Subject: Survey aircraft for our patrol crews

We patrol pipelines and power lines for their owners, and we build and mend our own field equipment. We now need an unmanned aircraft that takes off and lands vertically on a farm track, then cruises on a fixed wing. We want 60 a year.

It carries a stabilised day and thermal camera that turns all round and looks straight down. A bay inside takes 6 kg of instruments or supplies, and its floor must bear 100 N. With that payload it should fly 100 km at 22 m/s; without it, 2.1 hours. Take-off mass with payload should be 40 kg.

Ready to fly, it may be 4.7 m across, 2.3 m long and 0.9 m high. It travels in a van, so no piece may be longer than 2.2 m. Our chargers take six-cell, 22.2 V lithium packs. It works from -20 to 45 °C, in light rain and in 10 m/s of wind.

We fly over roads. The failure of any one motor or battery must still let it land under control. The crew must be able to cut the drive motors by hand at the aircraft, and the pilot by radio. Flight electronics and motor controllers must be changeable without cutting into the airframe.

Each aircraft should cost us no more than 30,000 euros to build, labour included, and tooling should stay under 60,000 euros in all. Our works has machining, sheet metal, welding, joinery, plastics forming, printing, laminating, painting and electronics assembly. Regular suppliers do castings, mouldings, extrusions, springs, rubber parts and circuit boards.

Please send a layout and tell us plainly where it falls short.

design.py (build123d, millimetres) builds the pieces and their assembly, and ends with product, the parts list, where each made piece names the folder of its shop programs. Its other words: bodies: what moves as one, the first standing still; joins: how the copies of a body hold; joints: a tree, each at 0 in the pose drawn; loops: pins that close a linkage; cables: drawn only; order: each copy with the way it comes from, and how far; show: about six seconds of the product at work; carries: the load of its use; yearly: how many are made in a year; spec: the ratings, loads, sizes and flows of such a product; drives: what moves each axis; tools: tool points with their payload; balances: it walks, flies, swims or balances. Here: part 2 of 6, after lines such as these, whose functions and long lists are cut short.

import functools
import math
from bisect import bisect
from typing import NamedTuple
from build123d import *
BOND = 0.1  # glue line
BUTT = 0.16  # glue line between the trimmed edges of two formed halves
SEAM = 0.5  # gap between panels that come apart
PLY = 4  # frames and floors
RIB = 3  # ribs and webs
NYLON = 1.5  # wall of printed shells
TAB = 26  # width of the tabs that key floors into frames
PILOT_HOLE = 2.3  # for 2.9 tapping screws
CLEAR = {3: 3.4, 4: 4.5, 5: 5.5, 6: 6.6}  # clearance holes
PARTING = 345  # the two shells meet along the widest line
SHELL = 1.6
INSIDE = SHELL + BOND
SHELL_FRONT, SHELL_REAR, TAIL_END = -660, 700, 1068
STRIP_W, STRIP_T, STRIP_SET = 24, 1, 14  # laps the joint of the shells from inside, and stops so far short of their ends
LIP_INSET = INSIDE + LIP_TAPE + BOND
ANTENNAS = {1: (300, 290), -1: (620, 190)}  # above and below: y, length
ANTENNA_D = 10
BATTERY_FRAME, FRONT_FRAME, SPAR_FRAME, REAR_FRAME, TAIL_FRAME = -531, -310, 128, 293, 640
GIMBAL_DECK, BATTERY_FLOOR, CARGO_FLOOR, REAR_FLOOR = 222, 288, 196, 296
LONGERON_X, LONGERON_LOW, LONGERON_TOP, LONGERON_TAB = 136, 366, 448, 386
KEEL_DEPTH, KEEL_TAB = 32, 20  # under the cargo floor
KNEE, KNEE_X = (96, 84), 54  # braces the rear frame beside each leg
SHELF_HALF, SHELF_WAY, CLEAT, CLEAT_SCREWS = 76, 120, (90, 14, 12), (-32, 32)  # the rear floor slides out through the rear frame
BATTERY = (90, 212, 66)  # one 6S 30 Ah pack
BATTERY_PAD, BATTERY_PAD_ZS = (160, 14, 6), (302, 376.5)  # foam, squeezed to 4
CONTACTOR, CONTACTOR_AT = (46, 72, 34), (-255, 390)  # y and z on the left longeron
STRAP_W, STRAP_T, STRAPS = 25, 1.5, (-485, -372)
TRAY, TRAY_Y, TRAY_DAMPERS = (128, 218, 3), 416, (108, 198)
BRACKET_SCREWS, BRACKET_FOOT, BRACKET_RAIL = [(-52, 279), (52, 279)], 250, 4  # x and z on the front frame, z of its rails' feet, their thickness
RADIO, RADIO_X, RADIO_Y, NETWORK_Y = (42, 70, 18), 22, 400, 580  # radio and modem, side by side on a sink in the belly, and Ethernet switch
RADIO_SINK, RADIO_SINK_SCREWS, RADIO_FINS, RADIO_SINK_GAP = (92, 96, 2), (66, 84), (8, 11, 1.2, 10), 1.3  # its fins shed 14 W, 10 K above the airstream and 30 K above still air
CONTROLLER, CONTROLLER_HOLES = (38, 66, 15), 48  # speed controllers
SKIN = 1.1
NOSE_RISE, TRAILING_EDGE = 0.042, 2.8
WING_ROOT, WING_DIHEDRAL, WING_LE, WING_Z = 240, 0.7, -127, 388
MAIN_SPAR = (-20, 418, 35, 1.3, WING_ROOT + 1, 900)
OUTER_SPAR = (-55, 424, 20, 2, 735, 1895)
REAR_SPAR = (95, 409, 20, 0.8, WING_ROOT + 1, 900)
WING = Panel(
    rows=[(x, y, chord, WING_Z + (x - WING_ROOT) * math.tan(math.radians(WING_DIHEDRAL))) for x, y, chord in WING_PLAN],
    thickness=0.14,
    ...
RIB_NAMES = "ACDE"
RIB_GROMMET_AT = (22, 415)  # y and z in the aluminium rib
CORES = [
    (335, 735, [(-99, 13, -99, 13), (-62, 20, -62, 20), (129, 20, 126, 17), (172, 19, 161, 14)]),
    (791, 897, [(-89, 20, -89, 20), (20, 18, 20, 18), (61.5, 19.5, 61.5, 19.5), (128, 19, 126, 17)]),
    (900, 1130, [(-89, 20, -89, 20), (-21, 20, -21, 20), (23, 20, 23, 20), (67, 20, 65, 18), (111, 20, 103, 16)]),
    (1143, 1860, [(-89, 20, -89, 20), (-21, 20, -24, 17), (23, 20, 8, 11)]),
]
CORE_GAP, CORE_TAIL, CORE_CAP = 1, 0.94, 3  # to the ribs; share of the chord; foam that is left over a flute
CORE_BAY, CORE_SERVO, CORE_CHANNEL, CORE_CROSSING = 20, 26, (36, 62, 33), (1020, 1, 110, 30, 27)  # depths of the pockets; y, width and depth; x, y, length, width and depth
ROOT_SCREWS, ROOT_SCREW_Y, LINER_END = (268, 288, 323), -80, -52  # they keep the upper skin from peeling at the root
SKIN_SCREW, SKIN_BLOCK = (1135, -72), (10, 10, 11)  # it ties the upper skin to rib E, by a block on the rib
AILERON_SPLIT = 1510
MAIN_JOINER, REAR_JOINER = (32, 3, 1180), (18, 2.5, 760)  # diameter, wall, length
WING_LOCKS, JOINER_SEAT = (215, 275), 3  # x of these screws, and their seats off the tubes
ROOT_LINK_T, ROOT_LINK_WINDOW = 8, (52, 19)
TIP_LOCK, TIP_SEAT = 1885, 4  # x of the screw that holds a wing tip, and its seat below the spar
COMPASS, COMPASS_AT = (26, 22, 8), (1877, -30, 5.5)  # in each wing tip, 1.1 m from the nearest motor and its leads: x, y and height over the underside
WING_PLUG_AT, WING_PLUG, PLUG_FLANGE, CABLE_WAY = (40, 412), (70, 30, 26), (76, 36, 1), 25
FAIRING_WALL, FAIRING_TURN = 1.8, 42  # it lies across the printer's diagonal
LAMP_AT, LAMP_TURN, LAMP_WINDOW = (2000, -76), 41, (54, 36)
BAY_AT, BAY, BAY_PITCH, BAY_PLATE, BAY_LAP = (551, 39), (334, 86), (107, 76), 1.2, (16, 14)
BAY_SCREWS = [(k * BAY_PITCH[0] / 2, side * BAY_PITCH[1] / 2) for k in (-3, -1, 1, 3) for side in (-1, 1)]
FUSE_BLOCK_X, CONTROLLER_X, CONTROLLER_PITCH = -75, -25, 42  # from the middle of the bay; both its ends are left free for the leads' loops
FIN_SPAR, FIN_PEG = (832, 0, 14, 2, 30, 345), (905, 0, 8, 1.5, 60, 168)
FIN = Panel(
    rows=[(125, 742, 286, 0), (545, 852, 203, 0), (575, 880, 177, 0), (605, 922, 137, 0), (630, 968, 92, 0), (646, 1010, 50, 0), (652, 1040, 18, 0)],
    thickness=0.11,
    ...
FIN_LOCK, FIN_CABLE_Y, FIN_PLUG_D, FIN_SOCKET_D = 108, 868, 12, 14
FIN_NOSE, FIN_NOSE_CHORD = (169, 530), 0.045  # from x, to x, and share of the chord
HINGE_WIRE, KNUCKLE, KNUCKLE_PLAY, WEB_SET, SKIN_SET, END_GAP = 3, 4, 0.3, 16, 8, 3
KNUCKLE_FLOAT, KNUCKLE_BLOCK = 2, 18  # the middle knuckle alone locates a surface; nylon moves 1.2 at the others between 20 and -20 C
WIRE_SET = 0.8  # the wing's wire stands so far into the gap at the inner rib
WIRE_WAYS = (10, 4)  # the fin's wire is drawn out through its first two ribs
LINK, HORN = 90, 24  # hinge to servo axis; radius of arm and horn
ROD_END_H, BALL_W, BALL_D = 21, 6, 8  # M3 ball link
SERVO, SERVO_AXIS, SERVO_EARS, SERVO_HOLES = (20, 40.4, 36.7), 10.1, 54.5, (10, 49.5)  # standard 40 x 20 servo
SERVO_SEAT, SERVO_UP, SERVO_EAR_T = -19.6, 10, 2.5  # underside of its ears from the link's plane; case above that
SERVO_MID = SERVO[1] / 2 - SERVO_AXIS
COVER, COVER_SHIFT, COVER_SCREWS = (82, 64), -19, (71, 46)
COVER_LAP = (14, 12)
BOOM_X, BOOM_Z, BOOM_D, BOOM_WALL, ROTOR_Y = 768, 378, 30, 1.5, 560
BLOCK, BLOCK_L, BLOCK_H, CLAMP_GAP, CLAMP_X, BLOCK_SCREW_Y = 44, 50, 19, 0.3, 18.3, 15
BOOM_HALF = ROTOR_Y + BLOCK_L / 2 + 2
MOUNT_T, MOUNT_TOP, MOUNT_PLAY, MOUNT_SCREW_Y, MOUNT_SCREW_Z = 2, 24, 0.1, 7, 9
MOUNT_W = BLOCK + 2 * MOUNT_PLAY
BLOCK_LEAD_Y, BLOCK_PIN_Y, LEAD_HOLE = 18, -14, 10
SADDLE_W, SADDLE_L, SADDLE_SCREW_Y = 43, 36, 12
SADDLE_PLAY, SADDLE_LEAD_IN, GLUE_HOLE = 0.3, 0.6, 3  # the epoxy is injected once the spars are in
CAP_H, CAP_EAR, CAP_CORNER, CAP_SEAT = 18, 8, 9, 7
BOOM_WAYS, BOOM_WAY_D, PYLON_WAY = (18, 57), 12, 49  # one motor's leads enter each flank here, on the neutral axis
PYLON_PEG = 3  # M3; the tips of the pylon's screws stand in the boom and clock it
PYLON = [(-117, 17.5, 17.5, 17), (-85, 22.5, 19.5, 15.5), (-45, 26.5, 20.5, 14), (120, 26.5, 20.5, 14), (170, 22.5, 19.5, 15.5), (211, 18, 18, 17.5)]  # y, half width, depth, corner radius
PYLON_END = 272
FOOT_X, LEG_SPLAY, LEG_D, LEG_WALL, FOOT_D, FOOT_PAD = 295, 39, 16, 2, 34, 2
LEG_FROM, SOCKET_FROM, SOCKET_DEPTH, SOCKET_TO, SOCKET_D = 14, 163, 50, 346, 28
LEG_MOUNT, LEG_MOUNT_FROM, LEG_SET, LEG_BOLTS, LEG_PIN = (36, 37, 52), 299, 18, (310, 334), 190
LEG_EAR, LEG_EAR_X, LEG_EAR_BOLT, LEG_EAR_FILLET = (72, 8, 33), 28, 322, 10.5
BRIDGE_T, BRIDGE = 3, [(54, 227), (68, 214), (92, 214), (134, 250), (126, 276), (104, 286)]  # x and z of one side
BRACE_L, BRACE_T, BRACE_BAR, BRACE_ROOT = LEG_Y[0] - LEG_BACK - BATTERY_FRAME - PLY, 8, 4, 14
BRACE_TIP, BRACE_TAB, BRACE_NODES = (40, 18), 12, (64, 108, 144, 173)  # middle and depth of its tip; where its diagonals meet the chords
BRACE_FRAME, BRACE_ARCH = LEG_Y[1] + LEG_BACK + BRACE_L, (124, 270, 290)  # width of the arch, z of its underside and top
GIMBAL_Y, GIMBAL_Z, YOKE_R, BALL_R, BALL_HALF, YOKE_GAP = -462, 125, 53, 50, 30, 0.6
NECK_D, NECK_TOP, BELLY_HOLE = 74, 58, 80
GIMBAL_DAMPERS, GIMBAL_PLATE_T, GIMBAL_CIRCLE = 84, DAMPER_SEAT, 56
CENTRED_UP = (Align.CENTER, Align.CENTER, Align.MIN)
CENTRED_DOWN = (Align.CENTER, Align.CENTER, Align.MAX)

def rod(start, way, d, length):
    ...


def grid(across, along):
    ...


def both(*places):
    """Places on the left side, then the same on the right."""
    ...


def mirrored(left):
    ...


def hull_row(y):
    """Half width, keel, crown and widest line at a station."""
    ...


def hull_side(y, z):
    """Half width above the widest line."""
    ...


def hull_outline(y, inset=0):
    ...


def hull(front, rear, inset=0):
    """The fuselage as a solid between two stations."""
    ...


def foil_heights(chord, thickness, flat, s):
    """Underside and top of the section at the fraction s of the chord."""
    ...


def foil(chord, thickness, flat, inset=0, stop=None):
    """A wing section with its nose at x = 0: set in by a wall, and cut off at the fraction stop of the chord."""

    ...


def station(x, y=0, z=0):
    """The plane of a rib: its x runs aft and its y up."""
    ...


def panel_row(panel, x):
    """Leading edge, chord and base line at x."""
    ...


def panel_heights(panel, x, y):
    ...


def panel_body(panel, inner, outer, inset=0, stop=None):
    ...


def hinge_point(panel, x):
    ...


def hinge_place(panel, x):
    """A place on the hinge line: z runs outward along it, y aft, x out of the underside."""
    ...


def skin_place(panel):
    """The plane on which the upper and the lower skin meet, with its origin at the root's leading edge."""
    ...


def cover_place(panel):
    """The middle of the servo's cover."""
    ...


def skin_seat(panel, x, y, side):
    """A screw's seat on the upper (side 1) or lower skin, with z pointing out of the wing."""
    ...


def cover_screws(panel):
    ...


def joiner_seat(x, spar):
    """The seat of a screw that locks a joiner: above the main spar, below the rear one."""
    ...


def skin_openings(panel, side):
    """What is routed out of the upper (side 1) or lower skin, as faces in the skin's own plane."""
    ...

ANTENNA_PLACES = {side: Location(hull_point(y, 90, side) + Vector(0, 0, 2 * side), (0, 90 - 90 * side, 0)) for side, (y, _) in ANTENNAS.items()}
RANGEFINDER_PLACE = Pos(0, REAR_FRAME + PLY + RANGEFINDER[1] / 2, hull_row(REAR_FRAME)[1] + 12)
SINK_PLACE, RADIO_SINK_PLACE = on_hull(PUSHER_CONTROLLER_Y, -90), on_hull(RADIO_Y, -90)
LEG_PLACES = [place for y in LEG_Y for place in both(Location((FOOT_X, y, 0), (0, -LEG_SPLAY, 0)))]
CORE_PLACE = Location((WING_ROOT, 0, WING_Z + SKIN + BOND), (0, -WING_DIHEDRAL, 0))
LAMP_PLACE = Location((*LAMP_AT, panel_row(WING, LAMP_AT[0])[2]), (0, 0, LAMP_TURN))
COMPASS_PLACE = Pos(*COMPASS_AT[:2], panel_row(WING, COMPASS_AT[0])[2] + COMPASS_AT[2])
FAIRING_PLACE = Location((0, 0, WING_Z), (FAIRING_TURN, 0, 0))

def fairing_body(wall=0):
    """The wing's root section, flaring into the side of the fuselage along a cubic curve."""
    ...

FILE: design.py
@functools.cache
def make_left_fairing():
    face = WING_ROOT - SEAM
    with BuildPart() as fairing:
        add(fairing_body())
        add(fairing_body(FAIRING_WALL), mode=Mode.SUBTRACT)
        for y, z, d, *_ in (MAIN_SPAR, REAR_SPAR):
            add(rod((face - 1, y, z), (-1, 0, 0), d + 5, 100))
        with BuildPart(mode=Mode.PRIVATE) as webs:  # they tie each sleeve's boss to the upper wall
            with Locations(*[(face - 1, y, z) for y, z, *_ in (MAIN_SPAR, REAR_SPAR)]):
                Box(100, FAIRING_WALL + 1, 50, align=(Align.MAX, Align.CENTER, Align.MIN))
            add(fairing_body(FAIRING_WALL / 2), mode=Mode.INTERSECT)
        add(webs.part)
        for spar, reach in ((MAIN_SPAR, 5.5), (REAR_SPAR, 9.5)):  # a well from the skin to each sleeve, for a joiner's screw and spacer
            with Locations(joiner_seat(WING_LOCKS[0], spar) * Pos(0, 0, -2)):
                Cylinder(7, reach, align=CENTRED_UP)
                Cylinder(4.3, 28, mode=Mode.SUBTRACT)
        add(hull(SHELL_FRONT, SHELL_REAR, -BOND), mode=Mode.SUBTRACT)
        for y, z, d, *_ in (MAIN_SPAR, REAR_SPAR):
            add(rod((face + 1, y, z), (-1, 0, 0), d + 2 * BOND, 120), mode=Mode.SUBTRACT)
        with BuildSketch(station(face, *WING_PLUG_AT)):
            RectangleRounded(WING_PLUG[0] + 2 * BOND, WING_PLUG[1] + 2 * BOND, 3)
        extrude(amount=-6, mode=Mode.SUBTRACT)
        with BuildSketch(station(face, *WING_PLUG_AT)):
            RectangleRounded(PLUG_FLANGE[0] + SEAM, PLUG_FLANGE[1] + SEAM, 5)
        extrude(amount=-PLUG_FLANGE[2] - BOND, mode=Mode.SUBTRACT)
    with BuildPart() as turned:
        add(FAIRING_PLACE.inverse() * fairing.part)
    return turned.part


def make_right_fairing():
    return mirrored(make_left_fairing())


def make_antenna_foot(side):
    """Bonded inside the skin, with a level seat that stands out through it"""
    y, place = ANTENNAS[side][0], ANTENNA_PLACES[side]
    with BuildPart() as foot:
        with Locations(place):
            Cylinder(15, 12, align=CENTRED_DOWN)
        add(hull(SHELL_FRONT, SHELL_REAR, INSIDE), mode=Mode.INTERSECT)
        with Locations(place):
            Cylinder(ANTENNA_D / 2 + 2.8, 11, align=CENTRED_DOWN)
            Cylinder(CLEAR[6] / 2, 30, mode=Mode.SUBTRACT)
    return foot.part


def make_upper_antenna_foot():
    return make_antenna_foot(1)


def make_lower_antenna_foot():
    return make_antenna_foot(-1)


# ---------------------------------------------------------------- frames and floors


def frame_place(y):
    return Plane((0, y + PLY, 0), x_dir=(1, 0, 0), z_dir=(0, -1, 0)).location


def frame_face(y, inset=INSIDE):
    """The fuselage's room at the narrower face of a frame, with a flat on each side that passes the joining strip."""
    at, top = y if y < 0 else y + PLY, PARTING + STRIP_W / 2 + SEAM
    flat = hull_side(at, top) - INSIDE - STRIP_T - SEAM
    with BuildSketch() as face:
        add(frame_place(at - PLY).inverse() * Face(hull_outline(at, inset)))
        with Locations((flat + 10, top), (-flat - 10, top)):
            Rectangle(20, top, align=(Align.CENTER, Align.MAX), mode=Mode.SUBTRACT)
    return face.sketch


def floor_slots(*floors, play=BOND):
    with BuildSketch() as slots:
        with Locations(*[(x, z + PLY / 2) for z, half in floors for x in (-half, half)]):
            Rectangle(TAB + 2 * play, PLY + 2 * play)
    return slots.sketch


def keel_slot():
    with BuildSketch() as slot:
        with Locations((0, CARGO_FLOOR - KEEL_DEPTH / 2)):
            Rectangle(PLY + 2 * BOND, KEEL_TAB + 2 * BOND)
    return slot.sketch


def longeron_slots():
    with BuildSketch() as slots:
        with Locations(*[(side * (LONGERON_X + PLY / 2), LONGERON_TAB) for side in (1, -1)]):
            Rectangle(PLY + 2 * BOND, TAB + 2 * BOND)
    return slots.sketch


LEG_EAR_SPOTS = [(x, LEG_EAR_BOLT) for x in (-LEG_EAR_X, LEG_EAR_X)]  # across and along the leg
LEG_BOLT_SPOTS, EAR_BOLT_SPOTS = (
    [(p.X, p.Z) for place in LEG_PLACES[:2] for p in ((place * Pos(x, 0, t)).position for x, t in spots)] for spots in ([(0, t) for t in LEG_BOLTS], LEG_EAR_SPOTS)
)
DECK_TABS, BATTERY_TABS, CARGO_TABS, REAR_TABS = 32, 48, 52, 44
CASE_SCREWS = [(0, -CONTROLLER_HOLES / 2), (0, CONTROLLER_HOLES / 2)]


def leg_holes():
    """The leg screws' washers pass a frame and seat on the bridge, so that no plywood lies in the braces' clamp."""
    with BuildSketch() as holes:
        with Locations(*LEG_BOLT_SPOTS):
            Circle(8)
        with Locations(*EAR_BOLT_SPOTS):
            Circle(CLEAR[5] / 2)
    return holes.sketch


def brace_slots():
    tip = (LEG_PLACES[0] * Pos(0, 0, LEG_MOUNT_FROM + BRACE_TIP[0])).position
    with BuildSketch() as slots:
        with Locations(*[Location((side * tip.X, tip.Z), side * LEG_SPLAY) for side in (1, -1)]):
            Rectangle(BRACE_T + 2 * BOND, BRACE_TAB + 2 * BOND)
    return slots.sketch


def make_battery_frame():
    with BuildPart() as frame:
        with BuildSketch():
            add(frame_face(BATTERY_FRAME))
            with Locations((0, 385)):
                Rectangle(400, 200, align=(Align.CENTER, Align.MIN), mode=Mode.SUBTRACT)
            with Locations((0, 340)):
                RectangleRounded(144, 56, 10, mode=Mode.SUBTRACT)  # for the lower packs' plugs
            with Locations((0, 258)):
                RectangleRounded(120, 32, 14, mode=Mode.SUBTRACT)
            with Locations((-104, 335), (104, 335)):
                Circle(18, mode=Mode.SUBTRACT)
            add(floor_slots((GIMBAL_DECK, DECK_TABS), (BATTERY_FLOOR, BATTERY_TABS)), mode=Mode.SUBTRACT)
            add(brace_slots(), mode=Mode.SUBTRACT)
        extrude(amount=PLY)
    return frame.part


def make_front_frame():
    with BuildPart() as frame:
        with BuildSketch():
            add(frame_face(FRONT_FRAME))
            with Locations((0, 425)):
                Rectangle(400, 200, align=(Align.CENTER, Align.MIN), mode=Mode.SUBTRACT)  # room for the hatch lip
            add(frame_face(FRONT_FRAME, LIP_INSET + SHELL + BOND))
            with Locations((0, hull_row(FRONT_FRAME)[2])):
                Circle(14, mode=Mode.SUBTRACT)  # room for the latch nut
            with Locations((0, 392)):
                RectangleRounded(150, 160, 24, mode=Mode.SUBTRACT)
            with Locations((0, 252)):
                RectangleRounded(90, 28, 12, mode=Mode.SUBTRACT)
            with Locations((-122, 325), (122, 325)):
                Circle(24, mode=Mode.SUBTRACT)
            add(leg_holes(), mode=Mode.SUBTRACT)
            with Locations(*BRACKET_SCREWS):
                Circle(CLEAR[3] / 2, mode=Mode.SUBTRACT)
            add(floor_slots((GIMBAL_DECK, DECK_TABS), (BATTERY_FLOOR, BATTERY_TABS), (CARGO_FLOOR, CARGO_TABS)), mode=Mode.SUBTRACT)
            add(keel_slot(), mode=Mode.SUBTRACT)
            add(longeron_slots(), mode=Mode.SUBTRACT)
        extrude(amount=PLY)
    return frame.part


def make_spar_frame():
    with BuildPart() as frame:
        with BuildSketch():
            add(frame_face(SPAR_FRAME))
            with Locations((0, 420)):
                Rectangle(400, 200, align=(Align.CENTER, Align.MIN), mode=Mode.SUBTRACT)
            with BuildLine():
                FilletPolyline((-128, 430), (-128, 360), (-152, 340), (-140, 235), (-108, CARGO_FLOOR), (108, CARGO_FLOOR), (140, 235), (152, 340), (128, 360), (128, 430), radius=8)
                Line((128, 430), (-128, 430))
            make_face(mode=Mode.SUBTRACT)
            with Locations((-40, 172), (40, 172)):
                SlotOverall(52, 20, mode=Mode.SUBTRACT)
            add(keel_slot(), mode=Mode.SUBTRACT)
            add(longeron_slots(), mode=Mode.SUBTRACT)
        extrude(amount=PLY)
    return frame.part


RANGEFINDER_SCREWS = [(x, RANGEFINDER_PLACE.position.Z + 12) for x in (-9, 9)]


def make_rear_frame():
    with BuildPart() as frame:
        with BuildSketch():
            add(frame_face(REAR_FRAME))
            with BuildLine():
                half = SHELF_WAY
                FilletPolyline((-half, REAR_FLOOR), (-half, 380), (-84, 443), (84, 443), (half, 380), (half, REAR_FLOOR), radius=24)
                Line((half, REAR_FLOOR), (-half, REAR_FLOOR))
            make_face(mode=Mode.SUBTRACT)
            with Locations((0, 252)):
                RectangleRounded(90, 28, 12, mode=Mode.SUBTRACT)
            with Locations((0, hull_row(REAR_FRAME)[2])):
                RectangleRounded(38, 52, 6, mode=Mode.SUBTRACT)  # room for the antenna's foot
            add(leg_holes(), mode=Mode.SUBTRACT)
            with Locations(*RANGEFINDER_SCREWS):
                Circle(CLEAR[3] / 2, mode=Mode.SUBTRACT)
            add(floor_slots((CARGO_FLOOR, CARGO_TABS)), mode=Mode.SUBTRACT)
        extrude(amount=PLY)
    return frame.part


def make_brace_frame():
    """An arch over the pusher's controller: it takes the tips of the rear legs' braces, and the edges of the rear floor lie on it."""
    width, low, top = BRACE_ARCH
    with BuildPart() as frame:
        with BuildSketch():
            add(frame_face(BRACE_FRAME))
            with Locations((0, REAR_FLOOR)):
                Rectangle(400, 200, align=(Align.CENTER, Align.MIN), mode=Mode.SUBTRACT)
            with Locations((0, top)):
                RectangleRounded(width, 40, 4, align=(Align.CENTER, Align.MIN), mode=Mode.SUBTRACT)  # the floor's screws pass here
            with Locations((0, low)):
                RectangleRounded(width, 200, 24, align=(Align.CENTER, Align.MAX), mode=Mode.SUBTRACT)
            add(brace_slots(), mode=Mode.SUBTRACT)
        extrude(amount=PLY)
    return frame.part


def make_tail_frame():
    with BuildPart() as frame:
        with BuildSketch():
            add(frame_face(TAIL_FRAME))
            with Locations((0, 343)):
                RectangleRounded(116, 66, 22, mode=Mode.SUBTRACT)
            with Locations((0, 266)):
                SlotOverall(76, 30, mode=Mode.SUBTRACT)
            add(floor_slots((REAR_FLOOR, REAR_TABS), play=0.2), mode=Mode.SUBTRACT)
        extrude(amount=PLY)
    return frame.part


def floor_plan(front, rear, front_half, rear_half, tabs):
    """A floor between two frames, with two tabs into each."""
    with BuildSketch() as plan:
        Polygon((front_half, front + PLY), (rear_half, rear), (-rear_half, rear), (-front_half, front + PLY), align=None)
        with Locations(*[(x, y + PLY / 2) for x in (-tabs, tabs) for y in (front, rear)]):
            Rectangle(TAB, PLY)
    return plan.sketch


GIMBAL_DAMPER_SPOTS = [(x, GIMBAL_Y + y) for x, y in grid(GIMBAL_DAMPERS, GIMBAL_DAMPERS)]
TRAY_DAMPER_SPOTS = [(x, TRAY_Y + y) for x, y in grid(*TRAY_DAMPERS)]
STACK_HALF = BATTERY[0]


def make_gimbal_deck():
    with BuildPart() as deck:
        with BuildSketch():
            add(floor_plan(BATTERY_FRAME, FRONT_FRAME, 54, 54, DECK_TABS))
            with Locations((0, GIMBAL_Y)):
                Circle(NECK_D / 2 + 4, mode=Mode.SUBTRACT)
            with Locations((0, -360)):
                RectangleRounded(64, 64, 14, mode=Mode.SUBTRACT)
            with Locations(*GIMBAL_DAMPER_SPOTS):
                Circle(CLEAR[4] / 2, mode=Mode.SUBTRACT)
        extrude(amount=PLY)
    return deck.part


def make_battery_floor():
    with BuildPart() as floor:
        with BuildSketch():
            add(floor_plan(BATTERY_FRAME, FRONT_FRAME, 108, 108, BATTERY_TABS))
            with Locations((0, GIMBAL_Y)):
                Circle(36, mode=Mode.SUBTRACT)  # a key reaches the gimbal's screws
            with Locations(*[(side * (STACK_HALF + 2), y) for side in (1, -1) for y in STRAPS]):
                Rectangle(4, STRAP_W + 2, mode=Mode.SUBTRACT)
        extrude(amount=PLY)
    return floor.part


def make_cargo_floor():
    with BuildPart() as floor:
        with BuildSketch():
            add(floor_plan(FRONT_FRAME, REAR_FRAME, 112, 84, CARGO_TABS))
            with GridLocations(144, 130, 2, 4):
                SlotOverall(30, 6, rotation=90, mode=Mode.SUBTRACT)  # for cargo straps
            with Locations((0, REAR_FRAME - 27)):
                RectangleRounded(60, 40, 8, mode=Mode.SUBTRACT)  # a key reaches the rangefinder's screws
            with Locations(*[(side * (KNEE_X + PLY / 2), REAR_FRAME - KNEE[0] / 2) for side in (1, -1)]):
                Rectangle(PLY + 2 * BOND, TAB + 2 * BOND, mode=Mode.SUBTRACT)
        extrude(amount=PLY)
    return floor.part


RADIO_PLACES = both(RADIO_SINK_PLACE * Location((-RADIO_X, 0, -RADIO_SINK[2]), (0, 180, 0)))
NETWORK_PLACE = Pos(0, NETWORK_Y, REAR_FLOOR + PLY)
CLEAT_Y = REAR_FRAME - CLEAT[1] / 2


def make_rear_floor():
    """Carries the avionics. With two screws undone it slides forward, under the sleeves, into the cargo bay, where its boards and units are changed.

    No lead passes through it, and all leads from the tail are plugged at its front end, within a hand's reach of the hatch.
    """
    with BuildPart() as floor:
        with BuildSketch() as plan:
            side = [(SHELF_HALF, REAR_FRAME - CLEAT[1]), (SHELF_HALF, TAIL_FRAME)]
            Polygon(*side, *[(-x, y) for x, y in reversed(side)], align=None)
            with Locations(*[(x, TAIL_FRAME + PLY / 2) for x in (-REAR_TABS, REAR_TABS)]):
                Rectangle(TAB, PLY)
            chamfer(plan.vertices().group_by(Axis.Y)[-1], 1.5)
            with Locations(*TRAY_DAMPER_SPOTS, *[(x, CLEAT_Y) for x in CLEAT_SCREWS]):
                Circle(CLEAR[4] / 2, mode=Mode.SUBTRACT)
            with Locations((0, NETWORK_Y)):
                with Locations(*CASE_SCREWS):
                    Circle(CLEAR[3] / 2, mode=Mode.SUBTRACT)
            with Locations((0, TRAY_Y)):
                RectangleRounded(100, 164, 14, mode=Mode.SUBTRACT)
        extrude(amount=PLY)
    return floor.part


def make_cleat():
    with BuildPart() as cleat:
        Box(*CLEAT, align=CENTRED_DOWN)
        fillet(cleat.edges().filter_by(Axis.Z).group_by(Axis.Y)[0], 5)
        with Locations(*[(x, 0) for x in CLEAT_SCREWS]):
            Hole(2.5)  # for M4 inserts
    return cleat.part


def make_keel():
    with BuildPart() as keel:
        with BuildSketch():
            with Locations(((FRONT_FRAME + PLY + SPAR_FRAME) / 2, CARGO_FLOOR - KEEL_DEPTH / 2)):
                Rectangle(SPAR_FRAME - FRONT_FRAME - PLY, KEEL_DEPTH)
                Rectangle(SPAR_FRAME - FRONT_FRAME + PLY, KEEL_TAB)
        extrude(amount=PLY)
    return keel.part


def make_knee():
    with BuildPart() as knee:
        with BuildSketch():
            Polygon((0, 0), (0, KNEE[1]), (-10, KNEE[1]), (-KNEE[0], 10), (-KNEE[0], 0), align=None)
            with Locations((-KNEE[0] / 2, 0)):
                Rectangle(TAB, 2 * PLY)
        extrude(amount=PLY)
    return knee.part


def make_leg_bridge():
    """Ties a left and a right leg mount together, so that their landing moments cancel in metal and not in the plywood."""
    with BuildPart() as bridge:
        with BuildSketch() as plate:
            Polygon(*BRIDGE, *[(-x, z) for x, z in reversed(BRIDGE)], align=None)
            fillet(plate.vertices(), 3)
            with Locations((0, 252)):
                SlotOverall(64, 22, mode=Mode.SUBTRACT)
            with Locations(*LEG_BOLT_SPOTS, *EAR_BOLT_SPOTS):
                Circle(CLEAR[5] / 2, mode=Mode.SUBTRACT)
            with Locations(*BRACKET_SCREWS):
                Circle(CLEAR[3] / 2, mode=Mode.SUBTRACT)
        extrude(amount=BRIDGE_T)
    return bridge.part


def make_battery_pad():
    with BuildPart() as pad:
        with BuildSketch():
            RectangleRounded(*BATTERY_PAD[:2], 3)
        extrude(amount=BATTERY_PAD[2])
    return pad.part


def make_longeron():
    front, rear = FRONT_FRAME + PLY, SPAR_FRAME
    with BuildPart() as longeron:
        with BuildSketch():
            Polygon((front, LONGERON_LOW), (rear, LONGERON_LOW), (rear, 432), (20, LONGERON_TOP), (-70, LONGERON_TOP), (-215, 406), (front, 406), align=None)
            with Locations((front - PLY / 2, LONGERON_TAB), (rear + PLY / 2, LONGERON_TAB)):
                Rectangle(PLY, TAB)
            for y, z, d, *_ in (MAIN_SPAR, REAR_SPAR):
                with Locations((y, z)):
                    Circle(d / 2 + BOND, mode=Mode.SUBTRACT)
            with Locations(WING_PLUG_AT):
                SlotOverall(44, CABLE_WAY, mode=Mode.SUBTRACT)
            with Locations((-105, 400)):
                SlotOverall(90, 32, mode=Mode.SUBTRACT)
            with Locations(*[(CONTACTOR_AT[0] + dy, CONTACTOR_AT[1]) for _, dy in CASE_SCREWS]):
                Circle(CLEAR[3] / 2, mode=Mode.SUBTRACT)
        extrude(amount=PLY)
    return longeron.part


# ---------------------------------------------------------------- wings and fins


def make_tube(d, wall, length, holes=()):
    """A tube along z from 0. Each hole is (z, angle round the tube, diameter) and goes through one wall."""
    with BuildPart() as tube:
        with BuildSketch():
            Circle(d / 2)
            Circle(d / 2 - wall, mode=Mode.SUBTRACT)
        extrude(amount=length)
        for z, angle, hole in holes:
            with Locations(Pos(0, 0, z) * Rot(0, 0, angle) * Rot(0, 90, 0)):
                Cylinder(hole / 2, d, align=CENTRED_UP, mode=Mode.SUBTRACT)
    return tube.part


def spar_tube(spar, holes=()):
    return (*spar[2:4], spar[5] - spar[4], holes)


SLEEVE_HALF = WING_ROOT - SEAM
# Diameter, wall, length and holes
TUBES = {
    "Main spar": spar_tube(MAIN_SPAR, [(WING_LOCKS[1] - MAIN_SPAR[4], 90, CLEAR[4])]),
    "Outer spar": spar_tube(OUTER_SPAR, [(TIP_LOCK - OUTER_SPAR[4], -90, 3)]),  # tapped M3
    "Rear spar": spar_tube(REAR_SPAR, [(WING_LOCKS[1] - REAR_SPAR[4], -90, CLEAR[4])]),
    "Main sleeve": (*MAIN_SPAR[2:4], 2 * SLEEVE_HALF, [(SLEEVE_HALF + side * WING_LOCKS[0], 90, CLEAR[4]) for side in (1, -1)]),
    "Rear sleeve": (*REAR_SPAR[2:4], 2 * SLEEVE_HALF, [(SLEEVE_HALF + side * WING_LOCKS[0], -90, CLEAR[4]) for side in (1, -1)]),
    "Main joiner": (*MAIN_JOINER, [(MAIN_JOINER[2] / 2 + side * x, 90, 4) for side in (1, -1) for x in WING_LOCKS]),  # tapped M4
    "Rear joiner": (*REAR_JOINER, [(REAR_JOINER[2] / 2 + side * x, -90, 4) for side in (1, -1) for x in WING_LOCKS]),  # tapped M4
    "Fin spar": spar_tube(FIN_SPAR, [(FIN_LOCK - FIN_SPAR[4], 90, 3)]),  # tapped M3
    "Fin peg": spar_tube(FIN_PEG),
    "Leg": (LEG_D, LEG_WALL, SOCKET_FROM + SOCKET_DEPTH - LEG_FROM, [(LEG_PIN - LEG_FROM, angle, 4.1) for angle in (90, -90)]),
    "Boom": (
        BOOM_D,
        BOOM_WALL,
        2 * BOOM_HALF,
        [(BOOM_HALF + end * (ROTOR_Y - BLOCK_LEAD_Y), angle, LEAD_HOLE) for end in (1, -1) for angle in (90, -90)]
        + [(BOOM_HALF + end * (ROTOR_Y - BLOCK_PIN_Y), 90, 4.1) for end in (1, -1)]
        + [(BOOM_HALF - y, angle, BOOM_WAY_D) for y in BOOM_WAYS for angle in (0, 180)]
        + [(BOOM_HALF - spar[0], -90, PYLON_PEG + 0.2) for spar in (MAIN_SPAR, REAR_SPAR)],
    ),
}


ROOT_SEATS = [skin_seat(WING, x, ROOT_SCREW_Y, 1) for x in ROOT_SCREWS]
SKIN_SEAT = skin_seat(WING, *SKIN_SCREW, 1)


def skin_holes(panel, side):
    """The seats of the screws that pass through a skin, in the skin's own frame."""
    return [skin_place(panel).inverse() * seat for seat in (*ROOT_SEATS, SKIN_SEAT) if panel is WING and side > 0]


def make_skin(panel, side):
    """The upper (side 1) or lower skin of a left wing or fin, lying on the plane of its joint."""
    root, end = panel.rows[0][0], panel.rows[1][0]
    with BuildPart() as skin:
        add(skin_place(panel).inverse() * panel_body(panel, root - 5, end + 5))
        add(skin_place(panel).inverse() * panel_body(panel, root - 6, end + 6, SKIN), mode=Mode.SUBTRACT)
        with Locations((SEAM, -20, BUTT if side > 0 else 0)):
            Box(end - root - 2 * SEAM, 450, 60, align=(Align.MIN, Align.MIN, Align.MIN if side > 0 else Align.MAX), mode=Mode.INTERSECT)
        extrude(skin_openings(panel, side), amount=60, both=True, mode=Mode.SUBTRACT)
        for seat in skin_holes(panel, side):
            with Locations(seat):
                Cylinder(CLEAR[3] / 2, 6, mode=Mode.SUBTRACT)
    return skin.part

def make_rib(panel, number):
    x, openings = panel.ribs[number]
    edge, chord, base = panel_row(panel, x + RIB)
    ends_at_web = x > panel.cut_out
    stop = ((hinge_place(panel, x) * Pos(0, -WEB_SET - RIB)).position.Y - 0.6 - edge) / chord if ends_at_web else 0.94
    with BuildPart() as rib:
        with BuildSketch():
            with Locations((edge, base)):
                add(Face(foil(chord, panel.thickness, panel.flat, SKIN + (BOND if panel.flat else 2 * BOND), stop)))
            for y, z, d, _, start, end in panel.spars:
                if start <= x < end:
                    with Locations((y, z)):
                        Circle(d / 2 + BOND, mode=Mode.SUBTRACT)
            for y, length in openings:
                lows, highs = zip(*(panel_heights(panel, x, y + k * length / 3) for k in (-1, 1)))
                with Locations((y, (max(lows) + min(highs)) / 2)):
                    SlotOverall(length, min(min(highs) - max(lows) - 13, length - 4), mode=Mode.SUBTRACT)
            if panel is FIN and number < len(WIRE_WAYS):
                with Locations((hinge_point(FIN, x + RIB / 2).Y, 0)):
                    Circle(WIRE_WAYS[number] / 2, mode=Mode.SUBTRACT)
            if panel is FIN and number == 0:
                with Locations((FIN_CABLE_Y, 0)):
                    Circle(FIN_PLUG_D / 2 + BOND, mode=Mode.SUBTRACT)
            if panel is FIN and x > FIN_NOSE[0]:
                with Locations((edge + FIN_NOSE_CHORD * chord + BOND, 0)):
                    Rectangle(chord, 40, align=(Align.MAX, Align.CENTER), mode=Mode.SUBTRACT)
            if panel is WING and RIB_NAMES[number] == "D":
                with Locations(RIB_GROMMET_AT):
                    Circle(BOOM_WAY_D / 2, mode=Mode.SUBTRACT)
            if panel is WING and number == 0:
                with Locations(WING_PLUG_AT):
                    RectangleRounded(WING_PLUG[0] + 2 * BOND, WING_PLUG[1] + 2 * BOND, 3, mode=Mode.SUBTRACT)
        extrude(amount=RIB)
    return rib.part


def core_ends(number):
    return CORES[number][0] - WING_ROOT + CORE_GAP, CORES[number][1] - WING_ROOT - CORE_GAP


def core_grooves(number):
    """The round-bottomed grooves in a core's underside, over the spars and between them: axis and radius at both ends, in the core's frame."""
    inner, outer, flutes = CORES[number]

    def flute(x, y, radius):
        ring = [(y + radius * math.cos(a), radius * math.sin(a)) for a in map(math.radians, range(20, 170, 10))]
        return Vector(x, y, round(min(panel_heights(WING, x, at)[1] - rise for at, rise in ring) - SKIN - BOND - CORE_CAP, 1)), radius

    grooves = [[(Vector(x, y, z), d / 2 + BOND) for x in (inner, outer)] for y, z, d, _, start, end in WING.spars if start <= inner and outer <= end]
    grooves += [[flute(inner, *row[:2]), flute(outer, *row[2:])] for row in flutes]
    return [[(Plane(CORE_PLACE).to_local_coords(axis), radius) for axis, radius in groove] for groove in grooves]


def core_pockets(number):
    """What is routed into a core's underside: the middle, length, width, turn and depth of each pocket."""
    (inner, outer), pockets = CORES[number][:2], []
    if inner < BAY_AT[0] < outer:
        pockets.append((((inner + outer) / 2 - WING_ROOT, CORE_CHANNEL[0]), outer - inner + 30, CORE_CHANNEL[1], 0, CORE_CHANNEL[2]))
        pockets.append(((BAY_AT[0] - WING_ROOT + 10, BAY_AT[1]), BAY[0] + BAY_LAP[0] + 24, BAY[1] + BAY_LAP[1] + 2, 0, CORE_BAY))
    if inner < CORE_CROSSING[0] < outer:  # the leads change from one flute to the next
        x, y, length, width, depth = CORE_CROSSING
        pockets.append(((x - WING_ROOT, y), length, width, 0, depth))
    if inner < WING.horn < outer:
        cover = Plane(CORE_PLACE.inverse() * cover_place(WING))
        pockets.append((tuple(cover.origin)[:2], COVER[0] + COVER_LAP[0] + 3, COVER[1] + COVER_LAP[1] + 3, math.degrees(math.atan2(cover.x_dir.Y, cover.x_dir.X)), CORE_SERVO))
    return pockets


def core_blank(number):
    """The wing's room between the skins, a little longer than the core."""
    return CORE_PLACE.inverse() * panel_body(WING, CORES[number][0] - 20, CORES[number][1] + 20, SKIN + BOND, CORE_TAIL)


@functools.cache
def make_core(number):
    """The upper skin is bonded to it all over and the lower to its webs: it keeps them from buckling, and laps their joint at the nose"""
    # Rigid closed-cell structural foam
    inner, outer = core_ends(number)
    with BuildPart() as core:
        add(core_blank(number))
        with Locations((inner, 0, 0)):
            Box(outer - inner, 600, 200, align=(Align.MIN, Align.CENTER, Align.CENTER), mode=Mode.INTERSECT)
        if CORES[number][0] > WING.cut_out - RIB:
            with Locations(CORE_PLACE.inverse() * web_place(WING) * Pos(0, 0, RIB + SEAM)):
                Box(200, 2000, 200, align=CENTRED_DOWN, mode=Mode.SUBTRACT)
        for groove in core_grooves(number):
            for axis, radius in groove:
                with BuildSketch(station(*axis)):
                    Circle(radius)
                    Rectangle(2 * radius, 40, align=(Align.CENTER, Align.MAX))
            loft(ruled=True, mode=Mode.SUBTRACT)
        for middle, length, width, turn, depth in core_pockets(number):
            with BuildSketch(Plane.XY.offset(depth)):
                with Locations(middle):
                    RectangleRounded(length, width, 5.5, rotation=turn)
            extrude(amount=-depth - 1, mode=Mode.SUBTRACT)
    return core.part


@functools.cache
def make_left_root_liner():
    """Laps the joint of the skins inboard of the cores, and takes the three screws at the root"""
    inner, outer = WING.ribs[0][0] + RIB + BOND, CORES[0][0]
    with BuildPart() as liner:
        add(panel_body(WING, inner, outer, SKIN + BOND, 0.4))
        split(bisect_by=Plane.XZ.offset(-LINER_END))
        rows = [(x, *panel_row(WING, x)) for x in (inner - 1, outer + 1)]
        with BuildPart(mode=Mode.SUBTRACT):  # hollow, but for a post under each screw
            add(Solid.make_loft([station(x, y + 5, z + 3) * foil(0.87 * chord, WING.thickness, True, stop=0.4) for x, y, chord, z in rows], ruled=True))
            with Locations(*ROOT_SEATS):
                Cylinder(3.6, 70, align=CENTRED_DOWN, mode=Mode.SUBTRACT)
        with Locations(*ROOT_SEATS):
            Cylinder(PILOT_HOLE / 2, 11, align=CENTRED_DOWN, mode=Mode.SUBTRACT)
    return liner.part


def make_skin_block():
    """Bonded to rib E and under the upper skin, whose screw it takes"""
    with BuildPart() as block:
        Box(SKIN_BLOCK[0] - 2 * BOND, *SKIN_BLOCK[1:], align=CENTRED_DOWN)
        Hole(PILOT_HOLE / 2)
    return block.part


def make_fin_nose():
    """Laps the joint of a fin's skins from inside"""
    with BuildPart() as nose:
        add(panel_body(FIN, *FIN_NOSE, SKIN + BOND, FIN_NOSE_CHORD))
    return nose.part


def web_place(panel):
    return hinge_place(panel, panel.cut_out) * Location((0, -WEB_SET, 0), (90, 0, 0))


def make_web(panel):
    """Closes the wing or fin ahead of the hinge and carries the hinge brackets"""
    place, corners = web_place(panel), []
    for x, order in ((panel.cut_out - 0.5, 1), (panel.rows[1][0] - 1.5, -1)):
        on = (hinge_place(panel, x) * Pos(0, -WEB_SET)).position
        y = on.Y + (x - on.X) * Plane(place).y_dir.Y
        low, high = panel_heights(panel, x, y)
        corners += [(place.inverse() * Pos(x, y, z)).position for z in (low + SKIN + BOND, high - SKIN - BOND)][::order]
    with BuildPart() as web:
        with BuildSketch():
            Polygon(*[(p.X, p.Y) for p in corners], align=None)
        extrude(amount=RIB, dir=(0, 0, 1))
    return web.part


def make_hinge_bracket():
    with BuildPart() as bracket:
        with BuildSketch():
            Circle(4)
            Polygon((-4, 0), (-5, -WEB_SET + 1), (5, -WEB_SET + 1), (4, 0), align=None)
        extrude(amount=KNUCKLE / 2, both=True)
        with Locations((0, 1 - WEB_SET)):
            Box(12, 2, 22)
        Hole(HINGE_WIRE / 2 + 0.15)
    return bracket.part


def wire_start(panel):
    """A wing's wire lies between a rib and the tip, a fin's between the tail cone and the tip."""
    return panel.cut_out - WIRE_SET if panel is WING else panel.rows[0][0]


def hinge_wire_length(panel):
    room = (hinge_point(panel, panel.rows[1][0]) - hinge_point(panel, wire_start(panel))).length
    return math.floor(2 * (room - SEAM)) / 2


def make_hinge_wire(panel):
    with BuildPart() as wire:
        Cylinder(HINGE_WIRE / 2, hinge_wire_length(panel), align=CENTRED_UP)
    return wire.part


def surface_body(panel, inner, outer, inset=0, share=1):
    """Part of a control surface: a round nose about the hinge and two flanks to the trailing edge."""
    wires = []
    for x in (inner, outer):
        edge, chord, base = panel_row(panel, x)
        centre = hinge_point(panel, x)
        radius = panel_heights(panel, x, centre.Y)[1] - centre.Z - 0.1
        tail = Vector(x, edge + chord, base + TRAILING_EDGE / 2 * panel.flat)
        top, low = (centre + Vector(0, 0, side * (radius - inset)) for side in (1, -1))
        ends = [p + (tail + Vector(0, 0, side * (1 - inset)) - p) * share for p, side in ((top, 1), (low, -1))]
        nose = Edge.make_three_point_arc(low, centre - Vector(0, radius - inset, 0), top)
        wires.append(Wire([nose, Edge.make_line(top, ends[0]), Edge.make_line(*ends), Edge.make_line(ends[1], low)]))
    return Solid.make_loft(wires, ruled=True)


def make_surface(panel, inner, outer, socket=False, spigot=False):
    """A hollow control surface with solid knuckles and its horn."""
    blocks = sorted(x for x in (*panel.knuckles, panel.horn - 5) if inner < x < outer)
    bays = zip([inner + 2] + [x + KNUCKLE_BLOCK / 2 for x in blocks], [x - KNUCKLE_BLOCK / 2 for x in blocks] + [outer + 1 if socket else outer - 2])
    with BuildPart() as surface:
        add(surface_body(panel, inner, outer))
        if spigot:
            add(surface_body(panel, inner - 10, inner + 1, 1 + 2 * BOND, 0.75))
        add([surface_body(panel, *bay, 1, 0.85) for bay in bays], mode=Mode.SUBTRACT)
        if inner < panel.horn < outer:
            with BuildSketch(Plane(hinge_place(panel, panel.horn)).offset(-BALL_W / 2)) as horn:
                Polygon((6, 0), (HORN - 1.5, -4.2), (HORN + 1.5, 4.2), (4, 26), align=None)
                with Locations((HORN, 0)):
                    Circle(4.5)
                    Circle(1.6, mode=Mode.SUBTRACT)
            extrude(amount=-KNUCKLE)
        for x, play in zip(panel.knuckles, (KNUCKLE_FLOAT, KNUCKLE_PLAY, KNUCKLE_FLOAT)):
            if inner < x < outer:
                with Locations(hinge_place(panel, x) * Pos(0, 5.5)):
                    Box(40, 25, KNUCKLE + 2 * play, align=(Align.CENTER, Align.MAX, Align.CENTER), mode=Mode.SUBTRACT)
        with Locations(hinge_place(panel, inner - 20)):
            Cylinder(HINGE_WIRE / 2 + 0.15, outer - inner + 50, align=CENTRED_UP, mode=Mode.SUBTRACT)
            with Locations((0.8 * panel.flat, 13)):
                Cylinder(3, outer - inner + 50, align=CENTRED_UP, mode=Mode.SUBTRACT)  # lets the powder out
    return surface.part


@functools.cache
def make_left_inner_aileron():
    return make_surface(WING, WING.cut_out + END_GAP, AILERON_SPLIT, socket=True)


@functools.cache
def make_left_outer_aileron():
    return make_surface(WING, AILERON_SPLIT + BOND, WING.rows[1][0] - END_GAP, spigot=True)


@functools.cache
def make_left_ruddervator():
    return make_surface(FIN, FIN.cut_out + END_GAP, FIN.rows[1][0] - END_GAP)


def tip_body(panel, inset=0):
    rows = [(x + 2 * (k == 0), y + inset, chord - inset, z) for k, (x, y, chord, z) in enumerate(panel.rows[1:-3])] if inset else panel.rows[1:]
    return Solid.make_loft([station(x, y, z) * foil(chord, panel.thickness, panel.flat, inset, 0.85 if inset else None) for x, y, chord, z in rows])


def lamp_window(grow=0):
    return LAMP_PLACE * Solid.make_box(LAMP_WINDOW[0] + 2 * grow, LAMP_WINDOW[1] + 2 * grow, 60, Plane((-LAMP_WINDOW[0] / 2 - grow, -LAMP_WINDOW[1] / 2 - grow, -15)))


TIP_SCREW = Location((TIP_LOCK, OUTER_SPAR[0], OUTER_SPAR[1] - OUTER_SPAR[2] / 2 - TIP_SEAT), (180, 0, 0))
LAMP_SEAT = LAMP_PLACE * Pos(0, LAMP_WINDOW[1] / 2 + 10, 5)


def make_tip(panel):
    end, edge, chord, _ = panel.rows[1]
    with BuildPart() as tip:
        add(tip_body(panel))
        add(panel_body(panel, end - 14, end + 1, SKIN + 2 * BOND, 0.58))  # spigot
        add(tip_body(panel, NYLON), mode=Mode.SUBTRACT)
        low, high = panel_heights(panel, end, edge + 0.15 * chord)
        with BuildSketch(station(end - 15, edge + 0.3 * chord, (low + high) / 2)):
            SlotOverall(0.42 * chord, high - low - 8)
        extrude(amount=19, mode=Mode.SUBTRACT)
        if panel is WING:
            y, z, d, _, _, spar_end = OUTER_SPAR
            add(rod((end - 14, y, z), (1, 0, 0), d + 6, spar_end - end + 17))
            with Locations(TIP_SCREW):
                with Locations((0, 0, 1)):
                    Cylinder(5, TIP_SEAT + 1, align=CENTRED_DOWN)
                Cylinder(3.3, 6, align=CENTRED_UP, mode=Mode.SUBTRACT)
                Cylinder(CLEAR[3] / 2, 12, mode=Mode.SUBTRACT)
            add(rod((spar_end + SEAM, y, z), (-1, 0, 0), d + 0.3, 40), mode=Mode.SUBTRACT)
            with Locations(LAMP_SEAT):
                Box(26, 16, 4.2, align=CENTRED_DOWN)
            with Locations(COMPASS_PLACE):
                Box(COMPASS[0], COMPASS[1] + 2, COMPASS_AT[2] - SKIN - 3 * BOND, align=CENTRED_DOWN)
            add(lamp_window(), mode=Mode.SUBTRACT)
    return tip.part


@functools.cache
def make_left_wing_tip():
    return make_tip(WING)


@functools.cache
def make_left_fin_tip():
    return make_tip(FIN)


@functools.cache
def make_left_lens():
    with BuildPart() as lens:
        add(tip_body(WING))
        add(tip_body(WING, NYLON), mode=Mode.SUBTRACT)
        add(lamp_window(-BOND), mode=Mode.INTERSECT)
    return lens.part


def cover_prism(panel, length, width, radius, height=10):
    with BuildPart() as prism:
        with BuildSketch(Plane(cover_place(panel)).offset(height)):
            RectangleRounded(length, width, radius)
        extrude(amount=-height - 6)
    return prism.part


def blister(inset):
    """The fairing over a servo's arm, in the hinge's frame; it is open at the back."""
    rows = [(-34 + 2 * inset, 11, 5), (-27, 24, 8), (-16, 32, 10.5), (0, 34, 11), (20, 33.5, 11), (41 + inset / 10, 31.5, 9.5)]  # y from the servo's axis, height, half width
    with BuildPart() as form:
        for y, height, half in rows:
            with BuildSketch(Plane.XZ.offset(LINK - y)):
                with Locations((height / 2 - 2, -1)):
                    RectangleRounded(height + 4 - 2 * inset, 2 * (half - inset), 0.7 * (half - inset))
        loft()
    return form.part


SERVO_SCREW_SPOTS = [(x, SERVO_MID + y) for x, y in grid(*SERVO_HOLES)]


def make_servo_cover(panel):
    """Lies flush in the lower skin and carries the servo on two posts."""
    hinge, span = hinge_place(panel, panel.horn), (panel.horn - 90, panel.horn + 60)
    with BuildPart() as cover:
        add(panel_body(panel, *span))
        add(panel_body(panel, span[0] - 1, span[1] + 1, SKIN + BOND, 0.9), mode=Mode.SUBTRACT)
        add(cover_prism(panel, COVER[0] - SEAM, COVER[1] - SEAM, 5.5), mode=Mode.INTERSECT)
        add(hinge * blister(0) - panel_body(panel, *span, SKIN / 2, 0.9))
        add(panel_body(panel, *span, -2 * BOND, 0.9) - cover_prism(panel, COVER[0] - SEAM, COVER[1] - SEAM, 5.5), mode=Mode.SUBTRACT)
        with BuildPart(mode=Mode.PRIVATE) as posts:
            with Locations(hinge * Pos(-9, SERVO_MID - LINK, SERVO_SEAT)):
                with GridLocations(0, SERVO[1] + 8.6, 1, 2):
                    Box(30, 8, 9, align=(Align.MIN, Align.CENTER, Align.MAX))
            add(panel_body(panel, *span, SKIN / 2, 0.9), mode=Mode.INTERSECT)
        add(posts.part)
        add(hinge * blister(1.2), mode=Mode.SUBTRACT)
        with Locations(hinge * Pos(0, -LINK, SERVO_SEAT)):
            with Locations(*SERVO_SCREW_SPOTS):
                Cylinder(PILOT_HOLE / 2, 20, mode=Mode.SUBTRACT)
        with Locations(*cover_screws(panel)):
            Cylinder(CLEAR[3] / 2, 6, mode=Mode.SUBTRACT)
    return cover.part


def make_servo_frame(panel):
    """Bonded inside the lower skin; the cover is screwed to it"""
    span = (panel.horn - 90, panel.horn + 60)
    with BuildPart() as frame:
        add(panel_body(panel, *span, SKIN + BOND, 0.9))
        add(cover_prism(panel, COVER[0] + COVER_LAP[0], COVER[1] + COVER_LAP[1], 8, 8), mode=Mode.INTERSECT)
        with BuildPart(mode=Mode.PRIVATE) as well:  # a rim stays all round
            add(panel_body(panel, span[0] - 1, span[1] + 1, SKIN + BOND + NYLON, 0.85))
            add(cover_prism(panel, COVER[0] + 9, COVER[1] + 7, 5.5), mode=Mode.INTERSECT)
        add(well.part, mode=Mode.SUBTRACT)
        add(cover_prism(panel, COVER[0] - 20, COVER[1] - 2, 3), mode=Mode.SUBTRACT)
        with Locations(*[place * Pos(0, 0, -SKIN - 0.8) for place in cover_screws(panel)]):
            Cylinder(3.6, 6, align=CENTRED_DOWN)
            Cylinder(PILOT_HOLE / 2, 14, mode=Mode.SUBTRACT)
    return frame.part


def make_root_link():
    """Bonded round both spars: it turns the boom's pitching moment into a couple on the two joiners, and seats the wing's lock screws"""
    (y, z), (seat, ring) = (b - a for a, b in zip(MAIN_SPAR[:2], REAR_SPAR[:2])), (spar[2] / 2 + JOINER_SEAT for spar in (MAIN_SPAR, REAR_SPAR))
    with BuildPart() as link:
        with BuildSketch():
            Polygon((-7, seat), (-7, 0), (0, 0.4 - seat), (y - 7, z - ring), (y + 7, z - ring), (y + 7, z), (y, z + ring - 0.4), (7, seat), align=None)
            Circle(seat - 0.2)
            with Locations((y, z)):
                Circle(ring - 0.2)
                Circle(REAR_SPAR[2] / 2 + BOND, mode=Mode.SUBTRACT)
            Circle(MAIN_SPAR[2] / 2 + BOND, mode=Mode.SUBTRACT)
            with Locations((WING_PLUG_AT[0] - MAIN_SPAR[0], WING_PLUG_AT[1] - MAIN_SPAR[1])):
                SlotOverall(*ROOT_LINK_WINDOW, mode=Mode.SUBTRACT)
        extrude(amount=ROOT_LINK_T)
        add([rod((*at, ROOT_LINK_T / 2), (0, side, 0), CLEAR[4], 2 * seat) for at, side in (((0, 0), 1), ((y, z), -1))], mode=Mode.SUBTRACT)
    return link.part


CONTROLLER_XS = [CONTROLLER_X + k * CONTROLLER_PITCH for k in range(4)]


def make_cooling_plate():
    """Lies flush in the lower skin and carries four speed controllers and their fuses. Unscrewed, it drops 60 on its leads' loops"""
    with BuildPart() as plate:
        with BuildSketch():
            RectangleRounded(*BAY, 5.5)
            with Locations(*BAY_SCREWS, *[(x, y) for x in (FUSE_BLOCK_X, *CONTROLLER_XS) for _, y in CASE_SCREWS]):
                Circle(CLEAR[3] / 2, mode=Mode.SUBTRACT)
        extrude(amount=BAY_PLATE)
        chamfer([edge for face in plate.faces().filter_by(Axis.Z) for edge in face.outer_wire().edges()], 0.3)  # spares the hands
    return plate.part


def make_bay_frame():
    with BuildPart() as frame:
        with BuildSketch():
            RectangleRounded(BAY[0] + BAY_LAP[0], BAY[1] + BAY_LAP[1], 8)
            RectangleRounded(BAY[0] - 26, BAY[1] - 12, 4, mode=Mode.SUBTRACT)
        extrude(amount=2)
        with Locations(*BAY_SCREWS):
            Cylinder(3.6, 7, align=CENTRED_UP)
            Hole(PILOT_HOLE / 2)
    return frame.part


def make_main_spar():
    return make_tube(*TUBES["Main spar"])


def make_outer_spar():
    return make_tube(*TUBES["Outer spar"])


def make_rear_spar():
    return make_tube(*TUBES["Rear spar"])


def make_main_sleeve():
    return make_tube(*TUBES["Main sleeve"])


def make_rear_sleeve():
    return make_tube(*TUBES["Rear sleeve"])


def make_main_joiner():
    return make_tube(*TUBES["Main joiner"])


def make_rear_joiner():
    return make_tube(*TUBES["Rear joiner"])


def make_fin_spar():
    return make_tube(*TUBES["Fin spar"])


def make_fin_peg():
    return make_tube(*TUBES["Fin peg"])


def make_leg():
    return make_tube(*TUBES["Leg"])


def make_boom():
    return make_tube(*TUBES["Boom"])


@functools.cache
def make_left_upper_wing_skin():
    return make_skin(WING, 1)


@functools.cache
def make_left_lower_wing_skin():
    return make_skin(WING, -1)


def make_wing_rib_a():
    return make_rib(WING, 0)


def make_wing_rib_c():
    return make_rib(WING, 1)


def make_wing_rib_d():
    return make_rib(WING, 2)


def make_wing_rib_e():
    return make_rib(WING, 3)


def make_left_root_core():
    return make_core(0)


def make_left_boom_core():
    return make_core(1)


def make_left_middle_core():
    return make_core(2)


def make_left_outer_core():
    return make_core(3)


def make_wing_web():
    return make_web(WING)


def make_wing_hinge_wire():
    return make_hinge_wire(WING)


@functools.cache
def make_left_wing_servo_cover():
    return make_servo_cover(WING)


@functools.cache
def make_left_wing_servo_frame():
    return make_servo_frame(WING)


@functools.cache
def make_left_upper_fin_skin():
    return make_skin(FIN, 1)


@functools.cache
def make_left_lower_fin_skin():
    return make_skin(FIN, -1)


def make_fin_rib_a():
    return make_rib(FIN, 0)


def make_fin_rib_b():
    return make_rib(FIN, 1)


def make_fin_rib_c():
    return make_rib(FIN, 2)


def make_fin_web():
    return make_web(FIN)


def make_fin_hinge_wire():
    return make_hinge_wire(FIN)


@functools.cache
def make_left_fin_servo_cover():
    return make_servo_cover(FIN)


@functools.cache
def make_left_fin_servo_frame():
    return make_servo_frame(FIN)


def make_right_upper_wing_skin():
    return mirrored(make_left_upper_wing_skin())


def make_right_lower_wing_skin():
    return mirrored(make_left_lower_wing_skin())


def make_right_root_core():
    return mirrored(make_left_root_core())


def make_right_boom_core():
    return mirrored(make_left_boom_core())


def make_right_middle_core():
    return mirrored(make_left_middle_core())


def make_right_outer_core():
    return mirrored(make_left_outer_core())


def make_right_root_liner():
    return mirrored(make_left_root_liner())


def make_right_upper_fin_skin():
    return mirrored(make_left_upper_fin_skin())


def make_right_lower_fin_skin():
    return mirrored(make_left_lower_fin_skin())


def make_right_inner_aileron():
    return mirrored(make_left_inner_aileron())


def make_right_outer_aileron():
    return mirrored(make_left_outer_aileron())


def make_right_ruddervator():
    return mirrored(make_left_ruddervator())


def make_right_wing_tip():
    return mirrored(make_left_wing_tip())


def make_right_fin_tip():
    return mirrored(make_left_fin_tip())


def make_right_lens():
    return mirrored(make_left_lens())


def make_right_wing_servo_cover():
    return mirrored(make_left_wing_servo_cover())


def make_right_wing_servo_frame():
    return mirrored(make_left_wing_servo_frame())


def make_right_fin_servo_cover():
    return mirrored(make_left_fin_servo_cover())


def make_right_fin_servo_frame():
    return mirrored(make_left_fin_servo_frame())


# ---------------------------------------------------------------- booms and lift drives

SADDLE_SCREWS = grid(2 * CLAMP_X, 2 * SADDLE_SCREW_Y)


def spar_rings(*spars):
    return [(y - spars[0][0], z - BOOM_Z, d) for y, z, d, *_ in spars]


FRONT_RINGS, REAR_RINGS = spar_rings(MAIN_SPAR, OUTER_SPAR), spar_rings(REAR_SPAR)
SADDLE_OUTLINES = {
    "front": [(-SADDLE_L / 2, CLAMP_GAP, 0), (SADDLE_L / 2, CLAMP_GAP, 0), (SADDLE_L / 2, 18, 10), (21, 30, 20), (21, 60.6, 20), (-48, 58.6, 12.5), (-48, 35, 12), (-SADDLE_L / 2, 24, 10)],
    "rear": [(-SADDLE_L / 2, CLAMP_GAP, 0), (SADDLE_L / 2, CLAMP_GAP, 0), (SADDLE_L / 2, 20, 10), (12, 44, 12), (-12, 44, 12), (-SADDLE_L / 2, 20, 10)],
}  # y and z from the boom's axis under the spar, corner radius


def make_saddle(outline, rings):
    """A hardpoint with two crossed cradles: bonded round the spars, and clamped on the boom"""
    with BuildPart() as saddle:
        with BuildSketch(Plane.YZ) as profile:
            Polygon(*[corner[:2] for corner in outline], align=None)
            for y, z, radius in outline:
                if radius:
                    fillet(profile.vertices().sort_by_distance((y, z, 0))[0], radius)
            for y, z, d in rings:
                with Locations((y, z)):
                    Circle((d + SADDLE_PLAY) / 2, mode=Mode.SUBTRACT)
        extrude(amount=SADDLE_W / 2, both=True)
        chamfer([edge for face in saddle.faces().filter_by(Axis.X) for wire in face.inner_wires() for edge in wire.edges()], SADDLE_LEAD_IN)
        with Locations(*[(0, y, z) for y, z, _ in rings]):
            Cylinder(GLUE_HOLE / 2, 30, align=CENTRED_UP, mode=Mode.SUBTRACT)
        Cylinder(BOOM_D / 2, SADDLE_L + 2, rotation=(90, 0, 0), mode=Mode.SUBTRACT)
        with Locations(*SADDLE_SCREWS):
            Cylinder(1.5, 10, align=CENTRED_UP, mode=Mode.SUBTRACT)  # M3
            Cylinder(1.25, 12.5, align=CENTRED_UP, mode=Mode.SUBTRACT)
    return saddle.part


def make_front_saddle():
    return make_saddle(SADDLE_OUTLINES["front"], FRONT_RINGS)


def make_rear_saddle():
    return make_saddle(SADDLE_OUTLINES["rear"], REAR_RINGS)


def cradle_profile(width, height, corner):
    with BuildSketch() as profile:
        with Locations((0, CLAMP_GAP)):
            Rectangle(width, height - CLAMP_GAP, align=(Align.CENTER, Align.MIN))
        chamfer(profile.vertices().group_by(Axis.Y)[-1], corner)
        Circle(BOOM_D / 2, mode=Mode.SUBTRACT)
    return profile.sketch


def make_boom_cap():
    with BuildPart() as cap:
        with BuildSketch(Plane.XZ):
            add(cradle_profile(SADDLE_W, CAP_H, CAP_CORNER))
        extrude(amount=SADDLE_L / 2, both=True)
        with Locations(*[(x, y, CAP_EAR) for x, y in SADDLE_SCREWS]):
            Hole(CLEAR[3] / 2)
            Cylinder(CAP_SEAT / 2, CAP_H, align=CENTRED_UP, mode=Mode.SUBTRACT)
        Hole(PYLON_PEG / 2)
    return cap.part


def pylon_body(inset, past=0):
    with BuildPart() as form:
        for k, (y, half, depth, radius) in enumerate(PYLON):
            with BuildSketch(Plane.XZ.offset(-y + past * ((k == 0) - (k == len(PYLON) - 1)))):
                with Locations((0, inset - depth)):
                    RectangleRounded(2 * (half - inset), 70, radius - inset, align=(Align.CENTER, Align.MIN))
        loft(ruled=True)
    return form.part


def make_pylon():
    edge, chord, base = panel_row(WING, BOOM_X - PYLON[2][1])
    with BuildPart() as pylon:
        add(pylon_body(0))
        add(pylon_body(1.4, 1), mode=Mode.SUBTRACT)
        with BuildSketch(Plane.YZ):  # its rim follows the wing's underside
            rim = [(edge + s * chord, base + foil_heights(chord, WING.thickness, True, s)[0] - BOOM_Z - 0.3) for s in (0.02, 0.04, 0.07, 0.12, 0.2, 0.3)]
            with BuildLine():
                Spline(*rim)
                Polyline(rim[-1], (PYLON_END, rim[-1][1]), (PYLON_END, 70), (rim[0][0], 70), rim[0])
            make_face()
        extrude(amount=30, both=True, mode=Mode.SUBTRACT)
        with Locations(*[(0, spar[0], -CAP_H) for spar in (MAIN_SPAR, REAR_SPAR)]):
            Cylinder(6, 2, align=CENTRED_DOWN)
            Cylinder(CLEAR[PYLON_PEG] / 2, 8, mode=Mode.SUBTRACT)
    return pylon.part


def make_pylon_tail():
    with BuildPart() as tail:
        with BuildSketch(Plane.XZ):
            bore, start, length = BOOM_D / 2 + BOND, PYLON[-1][1], PYLON_END - PYLON[-1][0] - SEAM
            with BuildLine():
                Polyline((start, 0), (bore, 0), (bore, length), (bore + 1.2, length))
                TangentArc((start, 0), (bore + 1.2, length), tangent=(0, 1))
            make_face()
        revolve(axis=Axis.Z)
    return tail.part


MOUNT_SCREWS = [Location((side * (MOUNT_W / 2 + MOUNT_T), y, MOUNT_SCREW_Z), (0, 90 * side, 0)) for side in (1, -1) for y in (-MOUNT_SCREW_Y, MOUNT_SCREW_Y)]
BLOCK_SCREWS = [(CLAMP_X, -BLOCK_SCREW_Y), (CLAMP_X, BLOCK_SCREW_Y)]
